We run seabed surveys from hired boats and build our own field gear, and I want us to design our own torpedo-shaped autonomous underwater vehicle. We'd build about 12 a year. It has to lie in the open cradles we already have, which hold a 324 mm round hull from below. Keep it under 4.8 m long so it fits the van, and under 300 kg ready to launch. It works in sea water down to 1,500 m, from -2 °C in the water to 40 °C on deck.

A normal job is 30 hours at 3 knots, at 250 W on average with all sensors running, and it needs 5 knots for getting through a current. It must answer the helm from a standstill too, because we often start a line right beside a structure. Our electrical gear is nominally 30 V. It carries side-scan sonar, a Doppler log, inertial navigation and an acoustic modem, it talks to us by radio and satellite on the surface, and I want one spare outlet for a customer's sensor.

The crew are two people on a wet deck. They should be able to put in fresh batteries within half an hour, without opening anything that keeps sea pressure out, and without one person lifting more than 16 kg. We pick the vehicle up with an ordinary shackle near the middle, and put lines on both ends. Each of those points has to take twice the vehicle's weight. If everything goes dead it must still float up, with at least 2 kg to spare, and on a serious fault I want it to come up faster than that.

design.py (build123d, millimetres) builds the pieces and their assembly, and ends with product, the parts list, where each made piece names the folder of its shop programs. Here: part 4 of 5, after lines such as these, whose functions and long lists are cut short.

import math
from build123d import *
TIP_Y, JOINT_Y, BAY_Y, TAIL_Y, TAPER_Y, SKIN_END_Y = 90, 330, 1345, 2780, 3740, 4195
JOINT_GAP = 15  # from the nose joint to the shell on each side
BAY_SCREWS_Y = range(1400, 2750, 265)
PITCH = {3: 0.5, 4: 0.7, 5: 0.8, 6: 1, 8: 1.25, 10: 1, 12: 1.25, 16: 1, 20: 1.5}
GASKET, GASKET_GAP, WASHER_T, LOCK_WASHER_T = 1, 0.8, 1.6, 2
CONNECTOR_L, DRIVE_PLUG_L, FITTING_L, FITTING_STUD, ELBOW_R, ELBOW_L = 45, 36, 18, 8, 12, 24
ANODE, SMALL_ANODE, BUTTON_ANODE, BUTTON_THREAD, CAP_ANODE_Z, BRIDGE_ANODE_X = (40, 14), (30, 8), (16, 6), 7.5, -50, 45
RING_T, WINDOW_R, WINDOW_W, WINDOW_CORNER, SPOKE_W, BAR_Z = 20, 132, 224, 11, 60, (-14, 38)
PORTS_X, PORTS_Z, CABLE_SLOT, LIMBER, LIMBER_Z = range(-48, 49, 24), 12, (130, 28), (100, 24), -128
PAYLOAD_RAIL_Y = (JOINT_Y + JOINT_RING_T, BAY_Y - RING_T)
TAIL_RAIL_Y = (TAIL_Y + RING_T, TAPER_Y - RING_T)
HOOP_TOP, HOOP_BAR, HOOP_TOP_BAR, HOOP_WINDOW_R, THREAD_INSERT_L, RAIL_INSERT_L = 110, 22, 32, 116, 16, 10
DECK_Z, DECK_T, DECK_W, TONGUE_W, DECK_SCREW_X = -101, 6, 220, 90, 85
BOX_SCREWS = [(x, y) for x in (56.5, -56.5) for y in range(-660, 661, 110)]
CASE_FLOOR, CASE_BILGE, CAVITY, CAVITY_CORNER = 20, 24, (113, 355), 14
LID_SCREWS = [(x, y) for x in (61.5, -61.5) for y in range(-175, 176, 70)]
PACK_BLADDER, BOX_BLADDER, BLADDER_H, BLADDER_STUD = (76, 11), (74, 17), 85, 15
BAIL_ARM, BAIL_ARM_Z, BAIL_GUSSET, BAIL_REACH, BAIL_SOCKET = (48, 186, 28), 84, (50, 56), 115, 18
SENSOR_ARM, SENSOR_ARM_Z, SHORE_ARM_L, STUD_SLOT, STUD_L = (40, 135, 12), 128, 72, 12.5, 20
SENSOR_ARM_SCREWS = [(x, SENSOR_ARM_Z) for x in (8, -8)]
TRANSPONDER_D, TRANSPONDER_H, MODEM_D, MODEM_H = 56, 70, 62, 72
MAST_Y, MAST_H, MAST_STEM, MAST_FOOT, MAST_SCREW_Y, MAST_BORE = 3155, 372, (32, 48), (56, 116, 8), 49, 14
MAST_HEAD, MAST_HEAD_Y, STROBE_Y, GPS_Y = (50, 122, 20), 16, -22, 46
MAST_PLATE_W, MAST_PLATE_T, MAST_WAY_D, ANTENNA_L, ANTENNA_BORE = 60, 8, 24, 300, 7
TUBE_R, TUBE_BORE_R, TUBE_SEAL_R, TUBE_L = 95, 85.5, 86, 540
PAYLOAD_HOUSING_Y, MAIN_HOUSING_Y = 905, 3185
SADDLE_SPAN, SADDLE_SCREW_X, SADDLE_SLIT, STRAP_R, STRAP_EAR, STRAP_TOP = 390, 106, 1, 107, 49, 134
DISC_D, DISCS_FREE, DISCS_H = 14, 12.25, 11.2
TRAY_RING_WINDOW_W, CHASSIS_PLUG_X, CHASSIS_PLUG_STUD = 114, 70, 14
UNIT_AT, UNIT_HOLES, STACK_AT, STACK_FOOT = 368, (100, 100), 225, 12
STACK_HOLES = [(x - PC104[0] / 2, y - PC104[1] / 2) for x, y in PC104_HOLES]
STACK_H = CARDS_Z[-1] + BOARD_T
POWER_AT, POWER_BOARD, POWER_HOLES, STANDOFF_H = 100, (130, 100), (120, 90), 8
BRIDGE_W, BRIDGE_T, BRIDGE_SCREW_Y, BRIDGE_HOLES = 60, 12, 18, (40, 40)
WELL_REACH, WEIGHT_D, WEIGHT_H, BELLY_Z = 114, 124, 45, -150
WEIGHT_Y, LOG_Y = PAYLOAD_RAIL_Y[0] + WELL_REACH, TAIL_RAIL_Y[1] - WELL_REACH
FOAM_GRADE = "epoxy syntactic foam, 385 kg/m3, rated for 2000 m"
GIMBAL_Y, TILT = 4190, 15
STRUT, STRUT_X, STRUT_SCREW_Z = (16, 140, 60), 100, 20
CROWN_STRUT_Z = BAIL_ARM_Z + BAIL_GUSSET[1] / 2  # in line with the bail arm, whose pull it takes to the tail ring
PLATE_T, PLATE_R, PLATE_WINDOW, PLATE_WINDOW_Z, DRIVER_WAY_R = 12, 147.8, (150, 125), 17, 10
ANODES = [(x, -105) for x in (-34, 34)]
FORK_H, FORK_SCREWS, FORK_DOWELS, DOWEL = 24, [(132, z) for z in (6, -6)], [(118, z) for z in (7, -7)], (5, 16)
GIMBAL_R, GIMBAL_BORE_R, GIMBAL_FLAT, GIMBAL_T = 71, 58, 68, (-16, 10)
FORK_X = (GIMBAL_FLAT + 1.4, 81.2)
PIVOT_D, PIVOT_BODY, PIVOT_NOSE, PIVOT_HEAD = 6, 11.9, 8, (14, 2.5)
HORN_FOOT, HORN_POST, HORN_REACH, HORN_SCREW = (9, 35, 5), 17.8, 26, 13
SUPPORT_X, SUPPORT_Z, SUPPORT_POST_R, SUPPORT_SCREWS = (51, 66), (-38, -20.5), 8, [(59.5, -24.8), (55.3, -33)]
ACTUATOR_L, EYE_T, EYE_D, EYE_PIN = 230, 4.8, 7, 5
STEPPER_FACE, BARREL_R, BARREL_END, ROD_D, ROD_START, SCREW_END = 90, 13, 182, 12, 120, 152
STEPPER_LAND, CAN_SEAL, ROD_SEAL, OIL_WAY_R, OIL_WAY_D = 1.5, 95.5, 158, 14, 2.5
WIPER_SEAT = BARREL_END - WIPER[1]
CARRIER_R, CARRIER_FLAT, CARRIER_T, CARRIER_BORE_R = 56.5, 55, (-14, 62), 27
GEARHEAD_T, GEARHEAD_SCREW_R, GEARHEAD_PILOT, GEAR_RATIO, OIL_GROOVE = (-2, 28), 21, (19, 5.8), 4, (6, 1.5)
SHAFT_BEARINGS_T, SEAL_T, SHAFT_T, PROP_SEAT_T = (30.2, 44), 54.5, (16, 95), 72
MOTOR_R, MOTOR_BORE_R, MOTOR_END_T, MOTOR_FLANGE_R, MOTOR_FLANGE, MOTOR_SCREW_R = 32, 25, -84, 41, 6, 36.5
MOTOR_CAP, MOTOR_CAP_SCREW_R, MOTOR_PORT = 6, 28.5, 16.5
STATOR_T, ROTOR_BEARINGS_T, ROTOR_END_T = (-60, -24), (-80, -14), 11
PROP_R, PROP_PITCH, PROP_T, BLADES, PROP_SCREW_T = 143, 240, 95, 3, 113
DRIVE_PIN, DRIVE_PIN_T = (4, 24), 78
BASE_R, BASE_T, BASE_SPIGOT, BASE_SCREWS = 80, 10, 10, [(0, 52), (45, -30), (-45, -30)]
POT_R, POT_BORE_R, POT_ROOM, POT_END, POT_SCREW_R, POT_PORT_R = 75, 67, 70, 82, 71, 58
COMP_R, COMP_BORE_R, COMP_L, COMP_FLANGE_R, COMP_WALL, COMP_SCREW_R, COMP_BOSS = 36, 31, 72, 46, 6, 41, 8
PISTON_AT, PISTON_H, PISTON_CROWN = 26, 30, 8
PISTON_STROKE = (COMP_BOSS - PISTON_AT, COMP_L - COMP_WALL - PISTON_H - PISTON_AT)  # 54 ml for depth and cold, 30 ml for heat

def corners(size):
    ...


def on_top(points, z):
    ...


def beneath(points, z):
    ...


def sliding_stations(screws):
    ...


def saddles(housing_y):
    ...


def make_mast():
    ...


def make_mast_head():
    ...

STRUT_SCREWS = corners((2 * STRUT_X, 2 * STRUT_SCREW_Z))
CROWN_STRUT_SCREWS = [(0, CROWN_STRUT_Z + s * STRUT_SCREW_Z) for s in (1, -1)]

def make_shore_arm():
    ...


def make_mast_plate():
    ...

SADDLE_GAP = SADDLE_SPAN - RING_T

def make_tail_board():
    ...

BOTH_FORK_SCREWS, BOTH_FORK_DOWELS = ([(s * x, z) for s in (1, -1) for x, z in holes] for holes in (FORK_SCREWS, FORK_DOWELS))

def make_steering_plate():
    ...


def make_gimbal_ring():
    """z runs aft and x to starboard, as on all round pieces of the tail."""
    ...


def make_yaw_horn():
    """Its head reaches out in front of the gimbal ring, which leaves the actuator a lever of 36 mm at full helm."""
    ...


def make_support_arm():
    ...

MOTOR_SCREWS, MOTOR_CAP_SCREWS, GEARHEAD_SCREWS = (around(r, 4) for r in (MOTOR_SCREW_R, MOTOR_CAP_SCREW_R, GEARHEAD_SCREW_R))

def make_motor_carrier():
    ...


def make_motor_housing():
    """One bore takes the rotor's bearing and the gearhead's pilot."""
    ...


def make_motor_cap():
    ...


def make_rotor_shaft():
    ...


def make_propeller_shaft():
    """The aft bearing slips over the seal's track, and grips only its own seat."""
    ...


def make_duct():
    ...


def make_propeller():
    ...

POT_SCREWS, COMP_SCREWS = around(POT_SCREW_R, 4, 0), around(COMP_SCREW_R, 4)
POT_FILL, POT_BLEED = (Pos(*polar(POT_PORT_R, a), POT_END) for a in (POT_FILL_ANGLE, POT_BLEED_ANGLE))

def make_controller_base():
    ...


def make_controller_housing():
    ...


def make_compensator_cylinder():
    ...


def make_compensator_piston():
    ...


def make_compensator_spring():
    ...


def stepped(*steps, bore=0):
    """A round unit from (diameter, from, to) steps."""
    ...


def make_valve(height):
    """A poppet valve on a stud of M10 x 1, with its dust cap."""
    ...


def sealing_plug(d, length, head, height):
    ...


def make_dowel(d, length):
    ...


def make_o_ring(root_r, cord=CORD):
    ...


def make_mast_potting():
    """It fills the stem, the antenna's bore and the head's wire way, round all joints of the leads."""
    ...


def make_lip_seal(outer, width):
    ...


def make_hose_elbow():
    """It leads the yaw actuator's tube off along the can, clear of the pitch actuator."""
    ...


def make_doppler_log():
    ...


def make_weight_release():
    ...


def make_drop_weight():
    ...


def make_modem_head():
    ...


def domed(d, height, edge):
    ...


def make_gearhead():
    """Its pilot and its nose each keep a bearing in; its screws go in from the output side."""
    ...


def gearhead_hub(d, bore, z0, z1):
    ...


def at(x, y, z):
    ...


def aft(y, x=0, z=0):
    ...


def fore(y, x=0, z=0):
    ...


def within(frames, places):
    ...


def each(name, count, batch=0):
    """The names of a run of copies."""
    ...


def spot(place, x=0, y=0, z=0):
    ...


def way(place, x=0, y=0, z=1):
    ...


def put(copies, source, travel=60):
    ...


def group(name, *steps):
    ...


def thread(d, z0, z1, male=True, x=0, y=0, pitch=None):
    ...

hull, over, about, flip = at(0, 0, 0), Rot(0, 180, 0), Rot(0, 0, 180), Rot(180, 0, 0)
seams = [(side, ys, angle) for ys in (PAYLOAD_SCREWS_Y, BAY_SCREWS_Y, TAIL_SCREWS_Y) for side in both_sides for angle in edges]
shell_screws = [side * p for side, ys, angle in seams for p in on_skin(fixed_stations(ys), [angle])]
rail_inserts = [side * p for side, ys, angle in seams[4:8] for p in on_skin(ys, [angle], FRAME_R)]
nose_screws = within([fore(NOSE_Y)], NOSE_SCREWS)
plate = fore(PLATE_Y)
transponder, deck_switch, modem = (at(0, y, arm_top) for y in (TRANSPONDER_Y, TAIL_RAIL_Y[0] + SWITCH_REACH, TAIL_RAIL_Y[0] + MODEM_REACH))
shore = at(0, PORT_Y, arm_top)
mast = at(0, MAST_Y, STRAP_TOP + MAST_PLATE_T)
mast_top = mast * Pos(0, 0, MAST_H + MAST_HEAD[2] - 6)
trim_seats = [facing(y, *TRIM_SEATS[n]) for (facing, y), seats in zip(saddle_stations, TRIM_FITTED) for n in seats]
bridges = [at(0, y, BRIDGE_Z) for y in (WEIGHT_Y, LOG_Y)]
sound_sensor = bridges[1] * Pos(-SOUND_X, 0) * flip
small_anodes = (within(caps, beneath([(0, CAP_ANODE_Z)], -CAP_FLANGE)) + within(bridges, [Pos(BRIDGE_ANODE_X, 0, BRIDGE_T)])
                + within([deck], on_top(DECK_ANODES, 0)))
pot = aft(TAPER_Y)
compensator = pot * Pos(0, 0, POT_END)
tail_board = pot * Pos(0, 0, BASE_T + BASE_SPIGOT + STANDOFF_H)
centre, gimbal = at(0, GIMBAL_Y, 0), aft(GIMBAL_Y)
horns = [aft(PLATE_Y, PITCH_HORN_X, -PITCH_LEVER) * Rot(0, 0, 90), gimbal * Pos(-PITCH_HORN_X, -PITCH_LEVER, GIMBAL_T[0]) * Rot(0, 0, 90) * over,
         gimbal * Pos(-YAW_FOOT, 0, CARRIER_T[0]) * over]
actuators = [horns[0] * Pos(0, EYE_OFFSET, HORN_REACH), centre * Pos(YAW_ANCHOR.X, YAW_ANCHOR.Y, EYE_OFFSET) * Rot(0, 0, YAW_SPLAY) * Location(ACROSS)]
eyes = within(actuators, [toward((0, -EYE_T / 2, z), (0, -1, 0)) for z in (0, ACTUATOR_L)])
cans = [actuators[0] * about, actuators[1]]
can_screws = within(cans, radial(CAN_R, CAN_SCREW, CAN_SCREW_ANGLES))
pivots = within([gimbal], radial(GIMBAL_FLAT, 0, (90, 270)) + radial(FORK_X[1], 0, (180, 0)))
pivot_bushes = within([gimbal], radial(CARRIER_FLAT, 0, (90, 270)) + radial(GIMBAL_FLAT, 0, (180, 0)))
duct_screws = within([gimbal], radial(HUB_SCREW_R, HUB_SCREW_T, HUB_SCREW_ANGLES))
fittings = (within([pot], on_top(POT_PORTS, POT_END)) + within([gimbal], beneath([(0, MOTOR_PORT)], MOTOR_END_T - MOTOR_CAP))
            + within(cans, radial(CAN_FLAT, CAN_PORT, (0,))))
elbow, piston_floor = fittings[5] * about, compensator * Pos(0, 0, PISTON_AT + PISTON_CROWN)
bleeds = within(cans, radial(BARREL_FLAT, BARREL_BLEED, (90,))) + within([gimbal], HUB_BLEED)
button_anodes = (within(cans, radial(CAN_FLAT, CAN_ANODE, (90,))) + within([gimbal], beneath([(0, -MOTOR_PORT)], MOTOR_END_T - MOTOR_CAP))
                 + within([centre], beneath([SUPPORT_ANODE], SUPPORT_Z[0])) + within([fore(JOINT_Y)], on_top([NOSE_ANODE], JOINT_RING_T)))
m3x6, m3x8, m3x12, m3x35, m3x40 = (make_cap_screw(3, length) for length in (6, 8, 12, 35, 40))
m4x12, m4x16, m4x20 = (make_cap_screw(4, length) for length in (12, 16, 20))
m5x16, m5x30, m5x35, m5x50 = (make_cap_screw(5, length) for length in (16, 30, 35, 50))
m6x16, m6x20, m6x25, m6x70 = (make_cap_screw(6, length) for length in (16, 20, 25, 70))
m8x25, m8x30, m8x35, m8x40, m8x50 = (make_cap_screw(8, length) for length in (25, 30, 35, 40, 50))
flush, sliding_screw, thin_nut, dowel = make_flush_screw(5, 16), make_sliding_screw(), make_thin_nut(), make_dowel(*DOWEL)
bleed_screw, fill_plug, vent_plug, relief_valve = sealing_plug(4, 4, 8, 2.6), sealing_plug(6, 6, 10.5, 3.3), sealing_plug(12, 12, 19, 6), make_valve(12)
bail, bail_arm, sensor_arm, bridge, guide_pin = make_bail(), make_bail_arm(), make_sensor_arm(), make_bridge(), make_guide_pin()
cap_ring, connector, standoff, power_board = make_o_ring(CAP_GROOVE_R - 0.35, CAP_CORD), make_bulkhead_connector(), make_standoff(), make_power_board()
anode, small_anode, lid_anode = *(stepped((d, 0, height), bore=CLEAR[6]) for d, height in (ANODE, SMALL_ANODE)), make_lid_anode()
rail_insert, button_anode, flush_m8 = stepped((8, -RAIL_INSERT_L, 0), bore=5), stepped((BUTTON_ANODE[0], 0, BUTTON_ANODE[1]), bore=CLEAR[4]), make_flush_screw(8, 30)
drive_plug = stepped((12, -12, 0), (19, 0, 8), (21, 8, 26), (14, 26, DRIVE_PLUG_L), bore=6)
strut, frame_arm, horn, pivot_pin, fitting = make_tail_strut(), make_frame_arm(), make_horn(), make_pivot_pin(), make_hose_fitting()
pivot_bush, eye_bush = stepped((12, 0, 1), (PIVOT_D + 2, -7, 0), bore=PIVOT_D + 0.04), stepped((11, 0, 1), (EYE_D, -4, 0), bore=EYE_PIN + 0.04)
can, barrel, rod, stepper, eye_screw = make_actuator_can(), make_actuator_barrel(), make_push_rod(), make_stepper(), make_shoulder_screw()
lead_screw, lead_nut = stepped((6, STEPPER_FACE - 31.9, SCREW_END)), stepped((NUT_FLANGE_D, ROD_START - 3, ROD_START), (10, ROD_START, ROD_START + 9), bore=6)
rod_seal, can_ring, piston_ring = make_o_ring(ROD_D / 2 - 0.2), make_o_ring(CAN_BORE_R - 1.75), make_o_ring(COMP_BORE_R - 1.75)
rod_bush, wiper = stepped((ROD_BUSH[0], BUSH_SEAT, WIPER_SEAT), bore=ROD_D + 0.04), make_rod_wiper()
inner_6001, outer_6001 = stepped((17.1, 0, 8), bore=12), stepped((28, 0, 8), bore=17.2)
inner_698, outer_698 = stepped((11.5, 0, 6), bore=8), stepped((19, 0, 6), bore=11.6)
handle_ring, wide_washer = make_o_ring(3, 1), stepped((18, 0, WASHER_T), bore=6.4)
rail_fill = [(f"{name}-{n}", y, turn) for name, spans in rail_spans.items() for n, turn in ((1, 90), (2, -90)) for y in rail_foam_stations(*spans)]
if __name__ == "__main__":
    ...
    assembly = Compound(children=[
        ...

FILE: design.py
        *[p * bridge for p in bridges],  # Bridge
        *[p * m6x25 for p in within(bridges, on_top(corners(BRIDGE_HOLES), BRIDGE_T))],  # Bridge screw
        *[p * small_anode for p in small_anodes],  # Small anode
        *[p * Pos(0, 0, SMALL_ANODE[1]) * m6x16 for p in small_anodes],  # Small anode screw
        bridges[0] * make_weight_release(),  # Weight release-1
        at(0, WEIGHT_Y, BELLY_Z) * make_drop_weight(),  # Drop weight-1
        bridges[1] * make_doppler_log(),  # Doppler log-1
        *[at(0, y[0], SENSOR_ARM_Z) * sensor_arm for y in (PAYLOAD_RAIL_Y, TAIL_RAIL_Y)],  # Sensor arm
        *[p * m6x25 for p in within([aft(TAIL_Y), fore(BAY_Y), aft(JOINT_Y + JOINT_GAP)], beneath(SENSOR_ARM_SCREWS, 6.5))],  # Sensor arm screw
        at(0, PAYLOAD_RAIL_Y[1], SENSOR_ARM_Z) * about * make_shore_arm(),  # Shore arm-1
        shore * stepped((12, -STUD_L, 0), (19, 0, 8), (21, 8, 40)),  # Shore connector-1
        transponder * stepped((12, -STUD_L, 0), (TRANSPONDER_D, 0, 50), (TRANSPONDER_D - 4, 50, TRANSPONDER_H)),  # Transponder-1
        transponder * Pos(0, 0, TRANSPONDER_H) * domed(TRANSPONDER_D - 6, 5, 2),  # Transponder face-1
        deck_switch * stepped((12, -STUD_L, 0), (22, 0, 18)),  # Magnetic switch-1
        modem * make_modem_head(),  # Modem transducer-1
        *[p * Pos(0, 0, -SENSOR_ARM[2]) * flip * thin_nut for p in (shore, transponder, deck_switch, modem, sound_sensor)],  # Stud nut
        at(0, MAIN_HOUSING_Y, STRAP_TOP) * make_mast_plate(),  # Mast plate-1
        *[at(0, y, STRAP_TOP + MAST_PLATE_T) * m6x20 for y in saddles(MAIN_HOUSING_Y)],  # Mast plate screw
        mast * make_mast(),  # Mast-1
        *[mast * Pos(0, s * MAST_SCREW_Y, MAST_FOOT[2]) * wide_washer for s in (1, -1)],  # Mast washer
        *[mast * Pos(0, s * MAST_SCREW_Y, MAST_FOOT[2] + WASHER_T) * m6x16 for s in (1, -1)],  # Mast screw
        mast * Pos(0, 0, MAST_H) * stepped((MAST_BORE - 0.3, -ANTENNA_L, 0), bore=ANTENNA_BORE),  # Radio antenna-1
        mast * Pos(0, 0, MAST_H) * make_mast_potting(),  # Mast potting-1
        mast * Pos(0, 0, MAST_H) * make_mast_head(),  # Mast head-1
        mast_top * Pos(0, STROBE_Y) * domed(26, 24, 11),  # Strobe-1
        mast_top * Pos(0, GPS_Y) * domed(36, 14, 4),  # GPS antenna-1

        *[at(x, TAPER_Y + STRUT[1] / 2, z) * strut for x, z in ((STRUT_X, 0), (-STRUT_X, 0), (0, CROWN_STRUT_Z))],  # Tail strut
        *[p * m8x30 for p in within([plate], beneath(STRUT_SCREWS, 0)) + within([fore(TAPER_Y)], on_top(STRUT_SCREWS + CROWN_STRUT_SCREWS, RING_T - 8.5))],  # Strut screw
        *[p * flush_m8 for p in within([plate], beneath(CROWN_STRUT_SCREWS, 0))],  # Crown strut screw
        plate * make_steering_plate(),  # Steering plate-1
        *[centre * p * frame_arm for p in (Pos(), over)],  # Frame arm
        *[p * m6x20 for p in within([plate], on_top(BOTH_FORK_SCREWS, PLATE_T - 6.5))],  # Plate screw
        *[p * dowel for p in within([plate], on_top(BOTH_FORK_DOWELS, -DOWEL[1] / 2))],  # Arm dowel
        *[p * anode for p in within([plate], beneath(ANODES, 0))],  # Anode
        *[p * m6x25 for p in within([plate], beneath(ANODES, -ANODE[1]))],  # Anode screw
        pot * make_controller_base(),  # Controller base-1
        *[p * m6x25 for p in within([fore(TAPER_Y)], on_top(BASE_SCREWS, RING_T - 6.5))],  # Base screw
        fore(TAPER_Y, 0, PORTS_Z) * connector,  # Tail connector-1
        pot * Pos(0, 0, BASE_T + 5) * make_o_ring(POT_BORE_R - 1.75),  # Controller O-ring-1
        tail_board * make_tail_board(),  # Tail board-1
        pot * make_controller_housing(),  # Controller housing-1
        *[p * m4x16 for p in within([pot], beneath(POT_SCREWS, 4.5))],  # Controller screw
        *[p * drive_plug for p in fittings[:3]],  # Drive connector
        *[p * fitting for p in fittings[3:5]],  # Hose fitting
        elbow * make_hose_elbow(),  # Hose elbow-1
        *[p * bleed_screw for p in bleeds],  # Bleed screw
        piston_floor * sealing_plug(4, PISTON_CROWN, 8, 2.6),  # Piston bleed screw-1
        *[p * button_anode for p in button_anodes],  # Button anode
        *[p * Pos(0, 0, BUTTON_ANODE[1]) * m4x12 for p in button_anodes],  # Button anode screw
        pot * POT_FILL * make_valve(22),  # Fill valve-1
        compensator * make_compensator_cylinder(),  # Compensator cylinder-1
        *[compensator * Pos(0, 0, z) * piston_ring for z in (COMP_BOSS / 2, PISTON_AT + PISTON_CROWN / 2)],  # Compensator O-ring
        compensator * Pos(0, 0, PISTON_AT) * make_compensator_piston(),  # Compensator piston-1
        piston_floor * make_compensator_spring(),  # Compensator spring-1
        *[p * m4x12 for p in within([compensator], on_top(COMP_SCREWS, COMP_WALL))],  # Compensator screw

        gimbal * make_gimbal_ring(),  # Gimbal ring-1
        *[p * pivot_pin for p in pivots],  # Pivot pin
        *[p * pivot_bush for p in pivot_bushes],  # Pivot bush
        centre * make_support_arm(),  # Support arm-1
        *[aft(GIMBAL_Y + GIMBAL_T[1], x, z) * m5x35 for x, z in SUPPORT_SCREWS],  # Support screw
        *[p * horn for p in horns[:2]],  # Horn
        horns[2] * make_yaw_horn(),  # Yaw horn-1
        *[p * m4x12 for p in within(horns, on_top([(0, HORN_SCREW), (0, -HORN_SCREW)], HORN_FOOT[2]))],  # Horn screw
        *[p * can for p in cans],  # Actuator can
        *[p * barrel for p in cans],  # Actuator barrel
        *[p * Pos(0, 0, CAN_SEAL) * can_ring for p in actuators],  # Actuator O-ring
        *[p * m3x8 for p in can_screws],  # Can screw
        *[p * stepper for p in actuators],  # Stepper motor
        *[p * lead_screw for p in actuators],  # Lead screw
        *[p * lead_nut for p in actuators],  # Lead nut
        *[p * rod for p in actuators],  # Push rod
        *[p * Pos(0, 0, ROD_SEAL) * rod_seal for p in actuators],  # Rod seal
        *[p * rod_bush for p in actuators],  # Rod bush
        *[p * Pos(0, 0, WIPER_SEAT) * wiper for p in actuators],  # Rod wiper
        *[p * eye_bush for p in eyes],  # Eye bush
        *[p * Pos(0, 0, 1) * flip * eye_screw for p in eyes],  # Eye screw

        gimbal * make_motor_carrier(),  # Motor carrier-1
        gimbal * make_motor_housing(),  # Motor housing-1
        gimbal * Pos(0, 0, CARRIER_T[0] + 7) * make_o_ring(CARRIER_BORE_R - 1.75),  # Carrier O-ring-1
        *[p * m4x16 for p in within([gimbal], beneath(MOTOR_SCREWS, CARRIER_T[0] - MOTOR_FLANGE))],  # Motor screw
        gimbal * make_motor_cap(),  # Motor cap-1
        gimbal * Pos(0, 0, MOTOR_END_T + 5) * make_o_ring(MOTOR_BORE_R - 1.75),  # Motor O-ring-1
        *[p * m3x12 for p in within([gimbal], beneath(MOTOR_CAP_SCREWS, MOTOR_END_T - MOTOR_CAP))],  # Motor cap screw
        gimbal * stepped((46, STATOR_T[0] - 5, STATOR_T[1] + 5), (2 * MOTOR_BORE_R - 0.04, *STATOR_T), bore=31),  # Motor stator-1
        gimbal * stepped((30, *STATOR_T), bore=14),  # Motor rotor-1
        gimbal * make_rotor_shaft(),  # Rotor shaft-1
        *[gimbal * Pos(0, 0, t) * outer_698 for t in ROTOR_BEARINGS_T],  # Rotor bearing outer
        *[gimbal * Pos(0, 0, t) * inner_698 for t in ROTOR_BEARINGS_T],  # Rotor bearing inner
        gimbal * make_gearhead(),  # Gearhead case-1
        gimbal * gearhead_hub(14.3, 8, GEARHEAD_T[0] + 0.5, 12.4),  # Gearhead sun-1
        gimbal * gearhead_hub(20.3, 10, 12.6, GEARHEAD_T[1] - 0.5),  # Gearhead output-1
        *[p * m3x35 for p in within([gimbal], on_top(GEARHEAD_SCREWS, GEARHEAD_T[1] - 3.5))],  # Gearhead screw
        gimbal * make_propeller_shaft(),  # Propeller shaft-1
        *[gimbal * Pos(0, 0, t) * outer_6001 for t in SHAFT_BEARINGS_T],  # Shaft bearing outer
        *[gimbal * Pos(0, 0, t) * inner_6001 for t in SHAFT_BEARINGS_T],  # Shaft bearing inner
        gimbal * Pos(0, 0, SEAL_T + 7) * flip * make_lip_seal(22, 7),  # Shaft seal-1
        gimbal * make_duct(),  # Duct-1
        *[p * m4x12 for p in duct_screws],  # Duct screw
        gimbal * Pos(-DRIVE_PIN[1] / 2, 0, DRIVE_PIN_T) * Rot(0, 90, 0) * make_dowel(*DRIVE_PIN),  # Drive pin-1
        gimbal * make_propeller(),  # Propeller-1
        gimbal * Pos(0, 0, PROP_SCREW_T) * m5x30,  # Propeller screw-1
    ])

    # ------------------------------------------------------------ pieces
    ALLOY, A4 = "aluminium 6061-T6", "stainless steel 316"
    made = [
        ("ABS", "#ffd400 plastic", "Nose tip, Nose shell, Payload fairing, Payload belly, Battery cover, Battery belly, Tail fairing, Tail belly"),
        ("foam", "#f6ecd6 plastic", "Nose foam, Top foam, Middle foam, Side foam, End foam, Hoop foam, Bridge foam, Well foam, Sleeve foam, Collar foam, "
         "Neck foam, Trim foam, Keel foam, Bilge foam, Crown foam, Tail insert, Cone foam, Port cone foam, Belly foam, Rail foam, Plain bridge foam, Plain sleeve foam"),
        (ALLOY, "black anodised aluminium", "Front ring, Nose ring, Section ring, Bay bulkhead, Tail ring, Payload rail, Bay rail, Tail rail, Hoop, Lift beam, Bail arm, "
         "Sensor arm, Shore arm, Mast plate, Saddle, Saddle clamp, Bridge, Battery deck, Junction box, Pack lid, Housing cap, Tail strut, Steering plate, Frame arm, Gimbal ring, "
         "Support arm, Horn, Yaw horn, Motor carrier, Motor housing, Motor cap, Actuator can, Actuator barrel, Controller base, Controller housing"),
        (ALLOY, "grey anodised aluminium", "Housing tube"),
        ("aluminium 6063-T6", "black anodised aluminium", "Joint clamp"),
        ("aluminium 5052-H32", "aluminium", "Chassis tray"),
        (A4, "stainless steel", "Bail, Lift bail, Pack handle, Guide pin, Pivot pin, Push rod, Rotor shaft, Propeller shaft"),
        (A4, "dark grey paint", "Trim bar"),
        ("stainless steel 304", "stainless steel", "Compensator spring"),
        ("mild steel S235", "dark grey paint", "Drop weight"),
        ("ABS", "#c9ccd0 plastic", "Pack case"),
        ("acetal (POM)", "black plastic", "Compensator cylinder, Compensator piston, Tray ring"),
        ("rubber NBR", "black rubber", "Pack gasket"),  # 50 Shore, fitted oiled
        ("PA12", "#e23a1c paint", "Mast, Mast head"),
        ("PA12", "#15356e paint", "Duct"),
        ("PA12", "black paint", "Propeller"),
        ("FR4", "green plastic", "Pack board, Power board, Tail board"),
    ]
    # Screws are A4-80. In metal, they and all other threads go in with medium thread lock, which also keeps the sea out of them.
    # The beam bolts are greased instead, and locked by their washers; so are the screws of the battery cover and belly, which their inserts lock.
    # Threads and the seats of screw heads and anodes are masked in anodising, so that each housing, lid, frame section and moving body of the tail is bonded to its own zinc.
    screws = {
        "ISO4762 M3x6": "Pack board screw, Board screw", "ISO4762 M3x8": "Can screw", "ISO4762 M3x12": "Motor cap screw, Computer screw",
        "ISO4762 M3x35": "Gearhead screw", "ISO4762 M3x40": "Card screw",
        "ISO4762 M4x12": "Tray screw with thread lock, Unit screw with thread lock, Tray ring screw, Lid anode screw, Button anode screw, Compensator screw, Horn screw, Duct screw",
        "ISO4762 M4x16": "Controller screw, Motor screw", "ISO4762 M4x20": "Cap screw, Lid screw",
        "ISO4762 M5x16": "Handle screw", "ISO4762 M5x30": "Propeller screw", "ISO4762 M5x35": "Support screw", "ISO4762 M5x50": "Band screw",
        "ISO4762 M6x16": "Mast screw, Frame screw, Small anode screw", "ISO4762 M6x20": "Deck screw, Mast plate screw, Plate screw",
        "ISO4762 M6x25": "Sonar screw, Trim screw, Bridge screw, Sensor arm screw, Anode screw, Base screw", "ISO4762 M6x70": "Saddle screw",
        "ISO4762 M8x30": "Rail screw, Joint ring screw, Bail arm screw, Strut screw", "ISO4762 M8x25": "Bail screw", "ISO4762 M8x35": "Lift bail screw",
        "ISO4762 M8x40": "Section bolt", "ISO4762 M8x50": "Beam bolt", "ISO10642 M5x16": "Nose screw, Shell screw, Box screw", "ISO10642 M8x30": "Crown strut screw",
        "ISO7040 M5": "Band nut", "ISO4035 M12x1.25": "Stud nut, Bladder nut", "ISO2338 4x24": "Drive pin", "ISO2338 5x16": "Arm dowel",
    }

    def unit(name, material, finish, grams, *threads):
        return {"bought": name, "material": material, "finish": finish, "grams": grams, **({"threads": list(threads)} if threads else {})}

    def o_ring(size, grams):
        return unit(f"O-ring {size}, NBR 70", "rubber NBR", "black rubber", grams)

    def feet(d, size, depth):
        return [thread(d, 0, depth, False, x, y) for x, y in corners(size)]

    stud, long_stud, short_stud = thread(12, 0, -12), thread(12, 0, -STUD_L), thread(10, 0, -FITTING_STUD)
    wet_plug = unit("wet-mate bulkhead connector with keyed cable plug and face seal, 8 pins, 20 A, 600 bar", "rubber CR", "black rubber", 55, stud)
    MOTOR = "frameless brushless motor 50 x 36, bore 14, 30 V, 1.1 N m, 3000 rpm, Hall sensors"
    GEARHEAD = "planetary gearbox 52 mm, 4 to 1, hollow input and output, 8 N m"
    STEPPER = "lead screw stepper motor 36 x 52 with absolute multi-turn magnetic encoder, 1.5 A, 0.18 N m at 650 rpm, Tr6 x 1"
    TRANSPONDER = "acoustic tracking transponder with own cell, 2000 m"
    pieces = {
        **{name: {"folder": name.lower().replace(" ", "_"), "material": material, "finish": finish} for material, finish, names in made for name in names.split(", ")},
        **{name: {"bought": size, "material": A4, "finish": "stainless steel"} for size, names in screws.items() for name in names.split(", ")},
        "Box connector": wet_plug, "Bulkhead connector": wet_plug, "Tail connector": wet_plug,
        "Blind-mate plug": unit("blind-mate underwater plug, 4 pins, 30 A", "rubber CR", "black rubber", 25, thread(16, -DECK_T, -0.5)),
        "Blind-mate socket": unit("blind-mate underwater socket with flared mouth and insert floating 0.5 mm, 4 pins, 30 A", "rubber CR", "black rubber", 35, thread(20, 0, 0.5 - CASE_FLOOR)),
        **{name: unit(f"compensating bladder 110 ml, with sealing flange and hollow stud, set to {ml} ml", "rubber NBR", "black rubber", 30, thread(12, 0, -BLADDER_STUD))
           for name, ml in (("Bladder", 47), ("Box bladder", 78))},
        "Cell block": unit("potted lithium-polymer battery block of 16 cells, 3.7 V, 220 Wh, with thermistor", "polyurethane", "#3a6ea8 plastic", 1200),
        "Cap O-ring": o_ring("165 x 3.5", 6.4), "Controller O-ring": o_ring("130 x 2", 1.6), "Compensator O-ring": o_ring("58 x 2", 0.7),
        "Actuator O-ring": o_ring("33 x 2", 0.4), "Carrier O-ring": o_ring("50 x 2", 0.6), "Motor O-ring": o_ring("46 x 2", 0.6),
        "Depth sensor": unit("pressure sensor 200 bar", "titanium grade 2", "stainless steel", 70, stud),
        "Sound velocity sensor": unit("sound velocity sensor, 25 mm path, with moulded lead", "titanium grade 2", "stainless steel", 110, long_stud),
        "Sonar processor": unit("side-scan sonar transceiver 120/410 kHz, 24 to 36 V, 25 W", ALLOY, "aluminium", 1500, *feet(4, UNIT_HOLES, 10)),
        "Inertial unit": unit("inertial navigation unit, 24 to 36 V, 15 W", ALLOY, "#2c4f8c paint", 2800, *feet(4, UNIT_HOLES, 10)),
        "Computer": unit("PC/104 computer with supply, serial, Ethernet and modem cards, 4 GB flash, 9 to 36 V, 15 W", "FR4", "green plastic", 450,
                         *[thread(3, z0, z1, False, x, y) for z0, z1 in ((0, 10), (STACK_H, STACK_H - 10)) for x, y in STACK_HOLES]),
        "Radio card": unit("PC/104 card with GPS receiver, satellite modem, radio modem and beacon, two coaxial ports, 5 V, 4 W", "FR4", "green plastic", 120),
        "Backup card": unit("PC/104 back-up supply card, 9 to 36 V, with four AA lithium primary cells, 18 Wh, fuse, automatic change-over and two switched outputs of 5 V, 1 A",
                            "FR4", "green plastic", 125),
        "Standoff": unit("hexagon standoff M3 x 8, male and female", "brass C360", "nickel", 1.6, thread(3, 0, -6), thread(3, STANDOFF_H, 2, False)),
        "Sonar array": unit("potted side-scan sonar array 120/410 kHz, 2000 m", "polyurethane", "black plastic", 1000,
                            *[thread(6, s * SADDLE_GAP / 2, s * (SADDLE_GAP / 2 - 15), False) for s in (1, -1)]),
        "Weight release": unit("potted release magnet with own cell, 24 to 36 V, 6 W, 600 N", A4, "stainless steel", 1300, *feet(6, BRIDGE_HOLES, -15)),
        "Doppler log": unit("Doppler velocity log 600 kHz, 24 to 36 V, 4 W, 3000 m", ALLOY, "#b02a20 plastic", 2600, *feet(6, BRIDGE_HOLES, -15)),
        "Transponder": unit(TRANSPONDER, ALLOY, "aluminium", 380, long_stud),
        "Transponder face": unit(TRANSPONDER, "polyurethane", "black plastic", 15),
        "Magnetic switch": unit("potted latching magnetic stop switch, 2000 m", "polyurethane", "red plastic", 15, long_stud),
        "Modem transducer": unit("acoustic modem transducer 25 kHz, 2000 m", "polyurethane", "#2a2224 plastic", 350, long_stud),
        "Radio antenna": unit("sleeve antenna for radio link and direction beacon", "brass C260", "brass", 45),
        "Strobe": unit("potted LED strobe 1 W", "PC", "clear", 14),
        "GPS antenna": unit("potted GPS and satellite patch antenna", "polyurethane", "dark grey plastic", 25),
        "Handle O-ring": o_ring("6 x 1", 0.02), "Rod seal": o_ring("12 x 2", 0.17),
        "Fill plug": unit("sealing screw M6 x 6 with O-ring under its head", A4, "stainless steel", 4, thread(6, 0, -6)),
        "Vent plug": unit("vent plug M12 x 1.25 with face O-ring, 600 bar", A4, "stainless steel", 23, stud),
        "Shore connector": unit("wet-mate cable socket, overmoulded on its lead, with mounting stud and sealing cap, 8 pins, 20 A, 600 bar", "rubber CR", "black rubber", 50, long_stud),
        "Sliding screw": unit("wide-head shoulder screw 7 x 6.3, M5, stainless", A4, "stainless steel", 4.8, thread(5, 0, -8)),
        "Nose band": unit("trunnion band clamp 324 x 16 x 0.8, stainless, 4 kN", A4, "stainless steel", 125),
        "Thread insert": unit("key-locking thread insert M8 in M12 x 1.25, 16 long, galling-resistant stainless", A4, "stainless steel", 8,
                              thread(12, 0, -THREAD_INSERT_L), thread(8, 0, -THREAD_INSERT_L, False)),
        "Rail insert": unit("key-locking thread insert M5 in M8, 10 long, self-locking, galling-resistant stainless", A4, "stainless steel", 2.2,
                            thread(8, 0, -RAIL_INSERT_L), thread(5, 0, -RAIL_INSERT_L, False)),
        "Disc spring stack": unit(f"7 disc springs 14 x 6.4 x 1.5 in series, sea-water grade, free height {DISCS_FREE}, 3 kN at {DISCS_H}", A4, "stainless steel", 10.5),
        "Chassis connector": unit("keyed panel connector M16 x 1 with latching angled plug, 2 pins of 25 A and 16 of 2 A", "PA6", "black plastic", 25, thread(16, 0, -CHASSIS_PLUG_STUD)),
        "Bleed screw": unit("sealing screw M4 x 4 with O-ring under its head", A4, "stainless steel", 1.3, thread(4, 0, -4)),
        "Piston bleed screw": unit("sealing screw M4 x 8 with O-ring under its head", A4, "stainless steel", 1.7, thread(4, 0, -PISTON_CROWN)),
        "Lock washer": unit("wedge-locking washer pair 8.7 x 13.5 x 2", A4, "stainless steel", 1.3),
        "Mast connector": unit("hybrid bulkhead connector with keyed cable plug and face seal, 2 coaxial contacts and 2 pins, 600 bar", "rubber CR", "black rubber", 60, stud),
        "Drive connector": unit("keyed bulkhead connector and plug for oil-filled 8 mm tube, with oil passage and face seal, 12 pins, 20 A", A4, "stainless steel", 55, stud),
        "Bus fuse": unit("pressure-tolerant bulkhead fuse holder with time-lag fuse, 20 A, 58 V, 600 bar", "rubber CR", "black rubber", 35, stud),
        "Relief valve": unit("subsea relief valve M10 x 1 with face seal, opens at 0.35 bar", A4, "stainless steel", 14, short_stud),
        "Fill valve": unit("self-sealing oil fill valve M10 x 1 with face seal and cap", A4, "stainless steel", 20, short_stud),
        "Box O-ring": o_ring("900 x 2", 11),
        "Mast potting": unit("polyurethane potting resin, poured under vacuum", "polyurethane", "black plastic", 31),
        "Rod bush": unit("plain bush 12 x 14 x 15, plastic", "acetal (POM)", "dark grey plastic", 0.85),
        "Rod wiper": unit("rod wiper seal 12 x 18 x 4, press-in, NBR 90", "rubber NBR", "black rubber", 0.8),
        "Small anode": unit("zinc disc anode 30 x 8", "zinc", "zinc", 38),
        "Button anode": unit("zinc disc anode 16 x 6", "zinc", "zinc", 8),
        "Lid anode": unit("zinc bar anode 60 x 12 x 7", "zinc", "zinc", 35),
        "Mast washer": unit("wide washer 6.4 x 18 x 1.6, ISO 7093", A4, "stainless steel", 2.8),
        "Leak sensor": unit("adhesive leak sensor with two electrodes", "ABS", "white plastic", 2),
        "Grommet": unit("rubber grommet 4 x 9 x 3", "rubber NBR", "black rubber", 0.6),
        "Anode": unit("zinc disc anode 40 x 14", "zinc", "zinc", 120),
        "Hose fitting": unit("hose fitting M10 x 1 for 8 mm tube, with union nut and face seal", A4, "stainless steel", 18, short_stud),
        "Hose elbow": unit("adjustable swept elbow fitting M10 x 1 for 8 mm tube, with union nut and face seal", A4, "stainless steel", 20, short_stud),
        "Pivot bush": unit("flanged plain bush 6 x 8 x 8, flange 12, plastic", "acetal (POM)", "dark grey plastic", 0.35),
        "Eye bush": unit("flanged plain bush 5 x 7 x 5, flange 11, plastic", "acetal (POM)", "dark grey plastic", 0.2),
        "Eye screw": unit("shoulder screw 5 x 10, M4, stainless, thread lock", A4, "stainless steel", 4.2, thread(4, 0, -8)),
        "Stepper motor": unit(STEPPER, "laminated steel", "black paint", 260, thread(16, STEPPER_FACE, STEPPER_FACE + 8)),
        "Lead screw": unit(STEPPER, A4, "stainless steel", 20, thread(6, STEPPER_FACE + 9, SCREW_END)),
        "Lead nut": unit(STEPPER, "phosphor bronze", "brass", 7, thread(6, ROD_START - 3, ROD_START + 9, False), thread(10, ROD_START, ROD_START + 9)),
        "Shaft seal": unit("rotary shaft seal 12 x 22 x 7, type A, nbr", "rubber", "black rubber", 4.1),
        "Motor stator": unit(MOTOR, "laminated steel", "copper", 330), "Motor rotor": unit(MOTOR, "steel", "blackened steel", 145),
        "Gearhead case": unit(GEARHEAD, "steel", "steel", 330), "Gearhead sun": unit(GEARHEAD, "steel", "steel", 12), "Gearhead output": unit(GEARHEAD, "steel", "steel", 29),
        "Rotor bearing outer": {"bought": "BEARING 698"}, "Rotor bearing inner": {"bought": "BEARING 698"},
        "Shaft bearing outer": {"bought": "BEARING 6001"}, "Shaft bearing inner": {"bought": "BEARING 6001"},
    }
    for piece in pieces.values():
        if piece.get("material") == "foam":
            piece["stock"] = FOAM_GRADE
    pieces["Nose band"]["flexible"] = True
    pieces["Battery cover"]["inside"] = "black plastic"
    pieces["Pivot pin"]["threads"] = [thread(10, -2, -PIVOT_BODY)]
    pieces["Frame arm"]["threads"] = [{**thread(10, 0, 0, False), "from": [FORK_X[0], 0, 0], "to": [FORK_X[1], 0, 0]}]
    pieces["Gimbal ring"]["threads"] = [{**thread(10, 0, 0, False), "from": [0, s * GIMBAL_BORE_R, 0], "to": [0, s * GIMBAL_FLAT, 0]} for s in (1, -1)]

    # ------------------------------------------------------------ what moves, and what holds
    UP, DOWN, AFT, FORE, PORT_SIDE, STARBOARD = [0, 0, 1], [0, 0, -1], [0, 1, 0], [0, -1, 0], [1, 0, 0], [-1, 0, 0]
    bodies = {
        "hull": ["Front ring-1"],
        "gimbal": ["Gimbal ring-1", *each("Pivot pin", 2), *each("Pivot bush", 2, 1), "Support arm-1", *each("Support screw", 2), "Horn-2", *each("Horn screw", 2, 1), "Eye screw-2", "Eye screw-3",
                   "Button anode-4", "Button anode screw-4"],
        "thruster": ["Motor carrier-1", *each("Pivot bush", 2), "Yaw horn-1", *each("Horn screw", 2, 2), "Eye screw-4", "Motor housing-1", "Carrier O-ring-1", *each("Motor screw", 4),
                     "Motor cap-1", "Motor O-ring-1", *each("Motor cap screw", 4), "Hose fitting-1", "Motor stator-1", *each("Rotor bearing outer", 2), "Gearhead case-1",
                     *each("Gearhead screw", 4), *each("Shaft bearing outer", 2), "Shaft seal-1", "Duct-1", *each("Duct screw", 3), "Bleed screw-3", "Button anode-3", "Button anode screw-3"],
        "propeller": ["Propeller-1", "Propeller shaft-1", "Propeller screw-1", "Drive pin-1", "Gearhead output-1", *each("Shaft bearing inner", 2)],
        "rotor": ["Motor rotor-1", "Rotor shaft-1", "Gearhead sun-1", *each("Rotor bearing inner", 2)],
        "piston": ["Compensator piston-1", "Compensator O-ring-2", "Piston bleed screw-1"],
    }

    joints = [
        {"name": "pitch", "type": "hinge", "on": "hull", "moves": "gimbal", "at": spot(centre), "axis": PORT_SIDE, "range": [-TILT, TILT]},
        {"name": "yaw", "type": "hinge", "on": "gimbal", "moves": "thruster", "at": spot(centre), "axis": UP, "range": [-TILT, TILT]},
        {"name": "propeller", "type": "hinge", "on": "thruster", "moves": "propeller", "at": spot(gimbal, z=SHAFT_BEARINGS_T[1]), "axis": AFT},
        {"name": "rotor", "type": "hinge", "on": "thruster", "moves": "rotor", "at": spot(gimbal, z=STATOR_T[1]), "axis": AFT},
        {"name": "oil level", "type": "slide", "on": "hull", "moves": "piston", "at": spot(compensator, z=PISTON_AT), "axis": AFT, "range": list(PISTON_STROKE), "holds_by": "load"},
    ]
    loops, couples = [], [{"follows": "rotor", "drive": "propeller", "ratio": GEAR_RATIO, "between": ["Gearhead sun-1", "Gearhead output-1"], "unit": True}]
    # This foam comes out with the shells that shut it in, so that housings, sensors and trim bars can be reached.
    # The battery cover and the top foam keep the packs on their guide pins.
    upper_foam = {"Payload rail": ["Bridge foam-1", "Plain sleeve foam-1", "Collar foam-1", "Collar foam-3", *each("Crown foam", 2)],
                  "Tail rail": ["Plain bridge foam-1", "Sleeve foam-1", "Collar foam-5", "Neck foam-1", "Crown foam-3"]}
    lower_foam = {"Payload belly-1": ["Well foam-1", "Collar foam-2", "Collar foam-4"],
                  "Tail belly-1": ["Well foam-2", "Plain sleeve foam-2", "Trim foam-1", "Collar foam-6"]}
    joins = [
        ["Nose tip-1", "Nose shell-1", "glue"], ["Nose foam-1", "Nose tip-1", "glue"], ["Nose foam-1", "Nose shell-1", "glue"],
        *[["Nose band-1", clamp, "clamp"] for clamp in each("Joint clamp", 2)],
        *[[f"Saddle clamp-{k + 1}", f"Housing tube-{k // 2 + 1}", "clamp"] for k in range(4)],
        *[[pin, "Battery deck-1", "press"] for pin in each("Guide pin", 10)], ["Guide pin-11", "Front ring-1", "press"],
        *[[f"Guide pin-{12 + k}", f"Bay bulkhead-{k // 2 + 1}", "press"] for k in range(4)], *[[pin, "Steering plate-1", "press"] for pin in each("Arm dowel", 4)],
        *[[pack, "Battery deck-1", "rests"] for pack in each("Pack case", 5)],
        *[[block, f"Pack case-{k + 1}", "glue"] for k in range(5) for block in each("Cell block", 8, k)],  # bedded in polyurethane
        *[[foam, f"Pack lid-{k}", "rests"] for foam, ks in (("Top foam-1", (1, 2)), ("Middle foam-1", (3, 4)), ("Top foam-2", (5,))) for k in ks],
        *[[foam, "Battery deck-1", "glue"] for foam in each("Side foam", 2)],
        *[[foam, "Battery belly-1", "glue"] for foam in each("Belly foam", 6)],  # with a flexible polyurethane
        *[[f"Rail foam-{k + 1}", bar, "glue"] for k, (bar, _, _) in enumerate(rail_fill)],
        *[[foam, "Battery deck-1", "rests"] for foam in each("End foam", 2)],
        *[[f"Hoop foam-{n}", f"Hoop-{n}", "glue"] for n in (1, 2)], ["Cone foam-1", "Frame arm-2", "glue"], ["Port cone foam-1", "Frame arm-1", "glue"],
        *[[foam, bar, "rests"] for name, blocks in upper_foam.items() for foam in blocks for bar in each(name, 2)],
        *[[foam, belly, "rests"] for belly, blocks in lower_foam.items() for foam in blocks],
        *[[foam, bar, "glue"] for foam, name in zip(each("Bilge foam", 2), upper_foam) for bar in each(name, 2)],
        *[[a, b, "glue"] for a, b in zip(["Saddle-1", *each("Keel foam", 4)], [*each("Keel foam", 4), "Saddle-2"])],
        *[[f"Tail insert-{n}", f"Tail strut-{n}", "rests"] for n in (1, 2)],
        ["Drop weight-1", "Weight release-1", "magnet"], ["Leak sensor-1", "Housing cap-1", "glue"], ["Leak sensor-2", "Housing cap-3", "glue"],
        ["Mast potting-1", "Mast-1", "glue"], ["Radio antenna-1", "Mast-1", "glue"],
        ["Mast head-1", "Mast-1", "glue"], ["Strobe-1", "Mast head-1", "glue"], ["GPS antenna-1", "Mast head-1", "glue"],
        *[[f"Pivot bush-{k + 1}", ("Motor carrier-1", "Gimbal ring-1")[k // 2], "press"] for k in range(4)],
        ["Motor stator-1", "Motor housing-1", "glue"], ["Motor rotor-1", "Rotor shaft-1", "glue"], ["Shaft seal-1", "Motor carrier-1", "press"],
        *[[ring, "Rotor shaft-1", "press"] for ring in each("Rotor bearing inner", 2)],
        *[[ring, "Propeller shaft-1", "press"] for ring in each("Shaft bearing inner", 2)],
    ]
    can_fittings = ["Hose fitting-2", "Hose elbow-1"]
    for k, (axis, base, driven) in enumerate((("pitch", "hull", "gimbal"), ("yaw", "gimbal", "thruster"))):
        n, place = k + 1, actuators[k]
        bodies[f"{axis} actuator"] = [*(f"{name}-{n}" for name in ("Actuator can", "Actuator barrel", "Actuator O-ring", "Stepper motor", "Rod seal", "Rod bush", "Rod wiper",
                                                                    "Bleed screw", "Button anode", "Button anode screw")),
                                      *each("Can screw", 3, k), f"Eye bush-{2 * n - 1}", can_fittings[k]]
        bodies[f"{axis} rod"] = [f"Push rod-{n}", f"Lead nut-{n}", f"Eye bush-{2 * n}"]
        bodies[f"{axis} screw"] = [f"Lead screw-{n}"]
        joints += [
            {"name": f"{axis} anchor", "type": "hinge", "on": base, "moves": f"{axis} actuator", "at": spot(place), "axis": way(place, 0, 1, 0)},
            {"name": f"{axis} rod", "type": "slide", "on": f"{axis} actuator", "moves": f"{axis} rod", "at": spot(place, z=SCREW_END), "axis": way(place)},
            {"name": f"{axis} screw", "type": "hinge", "on": f"{axis} actuator", "moves": f"{axis} screw", "at": spot(place, z=STEPPER_FACE), "axis": way(place)},
        ]
        loops.append({"between": [f"{axis} rod", driven], "at": spot(place, z=ACTUATOR_L), "axis": way(place, 0, 1, 0)})
        couples.append({"follows": f"{axis} screw", "drive": f"{axis} rod", "ratio": -360 / PITCH[6], "between": [f"Lead screw-{n}", f"Lead nut-{n}"], "unit": True})
        joins += [[f"Eye bush-{2 * n - 1}", f"Actuator can-{n}", "press"], [f"Eye bush-{2 * n}", f"Push rod-{n}", "press"],
                  [f"Rod bush-{n}", f"Actuator barrel-{n}", "press"], [f"Rod wiper-{n}", f"Actuator barrel-{n}", "press"]]

    # ------------------------------------------------------------ order of assembly
    def driven_in(name, places, first=0):
        return [put(f"{name}-{first + k + 1}", way(place), 40) for k, place in enumerate(places)]

    def shell_screwed(k):
        rows = [row for row, (_, ys, _) in enumerate(seams) for _ in sliding_stations(ys)]
        return [put(each("Shell screw", 2, row) + [f"Sliding screw-{n + 1}" for n, r in enumerate(rows) if r == row], way(shell_screws[2 * row]), 30) for row in (2 * k, 2 * k + 1)]

    def shell_on(name, source, k):
        return [put(name, source, 200), *shell_screwed(k)]

    def anode_on(n, name="Small anode", places=small_anodes):
        return [put(copy, way(places[n - 1])) for copy in (f"{name}-{n}", f"{name} screw-{n}")]

    def trimmed(*stations):
        seats = [(k + 1, seat) for k, seat in enumerate(trim_seats) if round(seat.position.Y) in stations]
        return [step for n, seat in seats for step in (put(f"Trim bar-{n}", DOWN), put(f"Trim screw-{n}", way(seat), 40))]

    def filled(rails):
        return [put([f"Rail foam-{k + 1}" for k, (bar, _, _) in enumerate(rail_fill) if bar == f"{rails}-{n}"], side) for n, side in ((1, PORT_SIDE), (2, STARBOARD))]

    def bearing(name, n):
        return [f"{name} bearing inner-{n}", f"{name} bearing outer-{n}"]

    def pack_steps(k):
        n = k + 1
        return [group(f"lid {n}", {"put": [f"Pack lid-{n}"]}, put([f"Relief valve-{n}", f"Lid anode-{n}"], UP), put(f"Lid anode screw-{n}", UP),
                      put(each("Handle O-ring", 4, k), UP), put(each("Pack handle", 2, k), UP), put(each("Handle screw", 4, k), DOWN),
                      put(f"Pack board-{n}", DOWN), put(each("Pack board screw", 4, k), DOWN)),
                group(f"pack {n}", {"put": [f"Pack case-{n}"]}, put([f"Blind-mate socket-{n}", f"Bladder-{n}"], UP, 160), put(f"Bladder nut-{n}", DOWN),
                      put(each("Cell block", 8, k)[::2], UP, 160), put(each("Cell block", 8, k)[1::2], UP, 160),
                      put(f"Pack gasket-{n}", UP), put(f"@lid {n}", UP), put([*each("Lid screw", len(LID_SCREWS), k), f"Fill plug-{n}"], UP))]

    def housing_steps(k, instrument, front_ports, aft_ports, *cards):
        n = k + 1
        return [group(f"chassis {n}", {"put": [f"Housing cap-{2 * n - 1}"]}, put(each("Cap O-ring", 2, 2 * k), AFT), *anode_on(2 * n - 1), put(front_ports, FORE),
                      put([f"Chassis tray-{n}", f"Leak sensor-{n}"], AFT), put(each("Tray screw with thread lock", 3, k), AFT), put([instrument, f"Computer-{n}", f"Grommet-{n}"], UP),
                      put(each("Unit screw with thread lock", 4, k) + each("Computer screw", 4, k), DOWN),
                      put(each("Standoff", 4, k), UP), put(f"Power board-{n}", UP), put(each("Board screw", 4, k), UP), *cards,
                      put(f"Tray ring-{n}", AFT), put(each("Tray ring screw", 3, k) + each("Chassis connector", 2, k), AFT)),
                group(f"end cap {n}", {"put": [f"Housing cap-{2 * n}"]}, put(each("Cap O-ring", 2, 2 * k + 1), FORE), *anode_on(2 * n), put(aft_ports, AFT)),
                group(f"housing {n}", {"put": [f"Housing tube-{n}"]}, put(f"@chassis {n}", FORE, TUBE_L), put(each("Cap screw", 6, 2 * k), FORE),
                      put(f"@end cap {n}", AFT), put(each("Cap screw", 6, 2 * k + 1), AFT))]

    def cradle_steps(k, rails, hung):
        """Saddles, bridge, housing and rails of the payload or the tail section."""
        n = k + 1
        return [{"put": [f"{rails}-1"]}, put([*each("Saddle", 2, k), f"Bridge-{n}"], STARBOARD), put(each("Frame screw", 4, 4 * k), PORT_SIDE),
                put(f"{rails}-2", STARBOARD), put(each("Frame screw", 4, 4 * k + 1), STARBOARD), put(f"@housing {n}", UP, 200),
                put(each("Saddle clamp", 2, k), UP, 150), put(each("Disc spring stack", 4, k), UP), put(each("Saddle screw", 4, k), UP, 100),
                put(hung, DOWN), put(each("Bridge screw", 4, k), UP), *anode_on(4 + n), *filled(rails)]

    def actuator_steps(k):
        n, out, back, side = k + 1, way(actuators[k]), way(actuators[k], 0, 0, -1), way(actuators[k], 0, -1, 0)
        return [group(f"rod {n}", {"put": [f"Push rod-{n}"]}, put(f"Lead nut-{n}", back)),
                group(f"actuator {n}", {"put": [f"Actuator barrel-{n}"]}, put(f"Rod seal-{n}", out), put(f"Rod bush-{n}", out), put(f"Rod wiper-{n}", out),
                      put(f"Actuator O-ring-{n}", back), put(f"@rod {n}", back, 160),
                      put([f"Stepper motor-{n}", f"Lead screw-{n}"], back, 80), put(f"Actuator can-{n}", back, 100), *driven_in("Can screw", can_screws[3 * k:3 * n], 3 * k),
                      put(can_fittings[k], way(fittings[3 + n])), put(each("Eye bush", 2, k), side), put(f"Bleed screw-{n}", way(bleeds[k])), *anode_on(n, "Button anode", button_anodes))]

    # Packs and junction box are filled with oil at 20 C under vacuum through their fill plugs. Before a plug is shut, a syringe sets the bladders:
    # 47 ml go in at the stud of a pack's flat bladder, and 64 ml of oil are drawn from the box's two full ones.
    # At 1500 m and -2 C a pack's oil has shrunk by 29 of the 63 ml that this leaves, and the box's by 88 of 156.
    # The tailcone is built, plugged up and filled as one module, standing with its propeller up. Its air is pumped out at the fill valve and oil is let in;
    # then oil is pumped through each of the four bleed screws and the controller's plug in turn, until it runs free of air,
    # and with all shut until the piston, gauged through its cylinder's open end, stands 10 mm off its outer stop. The valve keeps it there.
    # The controller's housing and each rear cap are held beside their seats while their looped leads are plugged in.
    sockets = each("Bulkhead connector", 16)
    order = [
        *[step for k in range(5) for step in pack_steps(k)],
        *housing_steps(0, "Sonar processor-1", [*sockets[:4], "Vent plug-1"], sockets[4:9]),
        *housing_steps(1, "Inertial unit-1", [*sockets[9:13], "Mast connector-1"], [*sockets[13:], "Vent plug-2", "Depth sensor-1"],
                       put("Radio card-1", UP), put("Backup card-1", UP), put(each("Card screw", 4), UP)),
        *actuator_steps(0), *actuator_steps(1),
        group("rotor", {"put": ["Rotor shaft-1"]}, put("Motor rotor-1", AFT, 80), put(bearing("Rotor", 1), FORE), put(bearing("Rotor", 2), AFT)),
        group("motor cap", {"put": ["Motor cap-1"]}, put("Motor O-ring-1", AFT), put("Hose fitting-1", FORE), *anode_on(3, "Button anode", button_anodes)),
        group("geared motor", {"put": ["Motor housing-1"]}, put("Carrier O-ring-1", AFT), put("Motor stator-1", FORE, 80), put("@rotor", FORE, 110),
              put("@motor cap", FORE), put(each("Motor cap screw", 4), FORE), put(["Gearhead case-1", "Gearhead sun-1", "Gearhead output-1"], AFT), put(each("Gearhead screw", 4), AFT)),
        group("shaft", {"put": ["Propeller shaft-1"]}, put(bearing("Shaft", 1), FORE), put(bearing("Shaft", 2), AFT)),
        group("thruster", {"put": ["Motor carrier-1"]}, *driven_in("Pivot bush", pivot_bushes[:2]), put("@shaft", FORE, 120), put("Shaft seal-1", AFT), put("Bleed screw-3", DOWN),
              put("@geared motor", FORE), put(each("Motor screw", 4), FORE, 100), put("Yaw horn-1", FORE, 100), put(each("Horn screw", 2, 2), FORE, 100),
              put("Gimbal ring-1", AFT, 120), *driven_in("Pivot pin", pivots[:2]), *driven_in("Pivot bush", pivot_bushes[2:], 2),
              put("Horn-2", FORE, 100), put(each("Horn screw", 2, 1), FORE, 100), put("Support arm-1", FORE, 100), put(each("Support screw", 2), AFT, 120),
              *anode_on(4, "Button anode", button_anodes), put("@actuator 2", way(actuators[1], -1, 0, 0), 80), put(each("Eye screw", 2, 1), UP)),
        group("piston", {"put": ["Compensator piston-1"]}, put("Compensator O-ring-2", FORE), put("Piston bleed screw-1", AFT)),
        group("compensator", {"put": ["Compensator cylinder-1"]}, put("Compensator spring-1", FORE, 80), put("@piston", FORE)),
        group("pot", {"put": ["Controller housing-1"]}, put([*each("Drive connector", 3), "Fill valve-1", "Fill plug-7", "Compensator O-ring-1"], AFT)),
        group("controller", {"put": ["Controller base-1"]}, put("Tail connector-1", FORE), put("Controller O-ring-1", AFT), put(each("Standoff", 4, 2), AFT),
              put("Tail board-1", AFT), put(each("Board screw", 4, 2), AFT), put("@pot", AFT), put(each("Controller screw", 4), FORE),
              put("@compensator", AFT), put(each("Compensator screw", 4), AFT, 90)),
        group("tail frame", {"put": ["Tail ring-1"]}, put("@controller", AFT), put(each("Base screw", 3), FORE)),
        group("tailcone", {"put": ["Steering plate-1"]}, put(each("Tail strut", 3), FORE), put(each("Strut screw", 4) + each("Crown strut screw", 2), AFT),
              put([*each("Frame arm", 2), *each("Anode", 2)], AFT), put(each("Plate screw", 4), FORE), put(each("Arm dowel", 4), FORE), put(each("Anode screw", 2), AFT),
              put("Port cone foam-1", STARBOARD), put("Cone foam-1", PORT_SIDE), put(["Bail arm-2", "Horn-1"], AFT), put(each("Bail arm screw", 4), FORE),
              put(each("Horn screw", 2), AFT), put("Bail-2", UP), put(each("Bail screw", 2, 1), DOWN),
              {"put": ["@thruster"], "path": [[0, 0, -200]]}, *driven_in("Pivot pin", pivots[2:], 2), put("@actuator 1", DOWN, 80),
              put(each("Eye screw", 2), PORT_SIDE), put("Duct-1", AFT, 100), *driven_in("Duct screw", duct_screws),
              put("Drive pin-1", PORT_SIDE, 30), put("Propeller-1", AFT), put("Propeller screw-1", AFT), put("@tail frame", FORE, 180), put(each("Strut screw", 10)[4:], FORE)),
        group("mast", {"put": ["Mast-1"]}, put("Radio antenna-1", UP, 320), put("Mast head-1", UP), put(["Strobe-1", "GPS antenna-1"], UP),
              {"put": ["Mast potting-1"], "in_place": "poured"}),
        group("shore port", {"put": ["Shore arm-1"]}, put("Shore connector-1", STARBOARD), put("Stud nut-1", DOWN)),
        group("transponder arm", {"put": ["Sensor arm-1"]}, put(["Transponder-1", "Transponder face-1"], PORT_SIDE), put("Stud nut-2", DOWN)),
        group("modem arm", {"put": ["Sensor arm-2"]}, put(["Magnetic switch-1", "Modem transducer-1"], PORT_SIDE), put(each("Stud nut", 2, 1), DOWN)),
        group("tail section", *cradle_steps(1, "Tail rail", "Doppler log-1"), put("Sound velocity sensor-1", FORE), put("Stud nut-5", UP), *trimmed(*saddles(MAIN_HOUSING_Y)),
              put("Section ring-2", FORE), put(each("Rail screw", 4, 3), FORE), put("@tailcone", AFT), put(each("Rail screw", 4, 4), AFT),
              put(upper_foam["Tail rail"], UP, 200), put([*lower_foam["Tail belly-1"], "Bilge foam-2"], DOWN, 200), put("Tail insert-1", PORT_SIDE, 160), put("Tail insert-2", STARBOARD, 160),
              put("@modem arm", UP), put(each("Sensor arm screw", 2), FORE), put("Mast plate-1", UP), put(each("Mast plate screw", 2), UP),
              put("@mast", UP), put(each("Mast washer", 2), UP), put(each("Mast screw", 2), UP), *shell_on("Tail belly-1", DOWN, 5),
              {"put": ["Tail fairing-1"], "path": [[0, 0, 200], [0, MAST_HEAD_Y, 0], [0, 0, MAST_H]]}, *shell_screwed(4)),
        group("payload section", *cradle_steps(0, "Payload rail", "Weight release-1"), *[put(slab, DOWN, 200) for slab in each("Keel foam", 4)], put(each("Sonar array", 2), DOWN, 120),
              *trimmed(*saddles(PAYLOAD_HOUSING_Y)),
              put(each("Sonar screw", 2), FORE), put(each("Sonar screw", 2, 1), AFT), put("Front ring-1", FORE), put([*each("Joint ring screw", 4), "Guide pin-11"], FORE),
              put("Section ring-1", AFT), put(each("Rail screw", 4), AFT),
              put(upper_foam["Payload rail"], UP, 200), put([*lower_foam["Payload belly-1"], "Bilge foam-1"], DOWN, 200),
              put("@transponder arm", UP), put(each("Sensor arm screw", 2, 2), FORE), put("@shore port", UP), put(each("Sensor arm screw", 2, 1), AFT),
              *shell_on("Payload belly-1", DOWN, 1), *shell_on("Payload fairing-1", UP, 0)),
        group("nose ring", {"put": ["Nose ring-1"]}, *anode_on(5, "Button anode", button_anodes)),
        group("nose", {"put": ["Nose shell-1"]}, put("Bail-1", UP, 80), {"put": ["Bail arm-1"], "path": [[0, 0, -BAIL_SOCKET - 2], [0, 220, 0]]}, put(each("Bail screw", 2), DOWN),
              put("Nose tip-1", FORE), put("Nose foam-1", AFT, 320), put("@nose ring", AFT), put(each("Joint ring screw", 4, 1), AFT), *driven_in("Nose screw", nose_screws)),
        group("junction box", {"put": ["Battery deck-1"]}, put(each("Box bladder", 2), UP), put(["Bladder nut-6", "Bladder nut-7"], DOWN),
              put([*each("Guide pin", 10), *each("Bus fuse", 2), *each("Box connector", 4), "Fill plug-6"], UP),
              *anode_on(7), *anode_on(8), put(each("Blind-mate plug", 5), DOWN),
              put("Box O-ring-1", DOWN), put("Junction box-1", DOWN), put(each("Box screw", len(BOX_SCREWS)), UP)),
        group("battery belly", {"put": ["Battery belly-1"]}, put(each("Belly foam", 6), UP)),
        group("lift point", {"put": ["Lift beam-1"]}, put("Lift bail-1", UP), put(each("Lift bail screw", 2), DOWN)),
        {"put": ["Bay rail-1"]}, put(each("Hoop", 2), STARBOARD), put(each("Frame screw", 4, 2), PORT_SIDE), put("Bay rail-2", STARBOARD), put(each("Frame screw", 4, 3), STARBOARD),
        put(each("Thread insert", 2), UP), *[put(each("Rail insert", len(BAY_SCREWS_Y), k), way(p), 30) for k, p in enumerate(rail_inserts[::len(BAY_SCREWS_Y)])],
        *filled("Bay rail"), put(each("Hoop foam", 2), FORE), put("@junction box", DOWN), put(each("Deck screw", 4), DOWN),
        put("Bay bulkhead-1", FORE), put([*each("Rail screw", 4, 1), "Guide pin-12", "Guide pin-13"], FORE),
        put("Bay bulkhead-2", AFT), put([*each("Rail screw", 4, 2), "Guide pin-14", "Guide pin-15"], AFT),
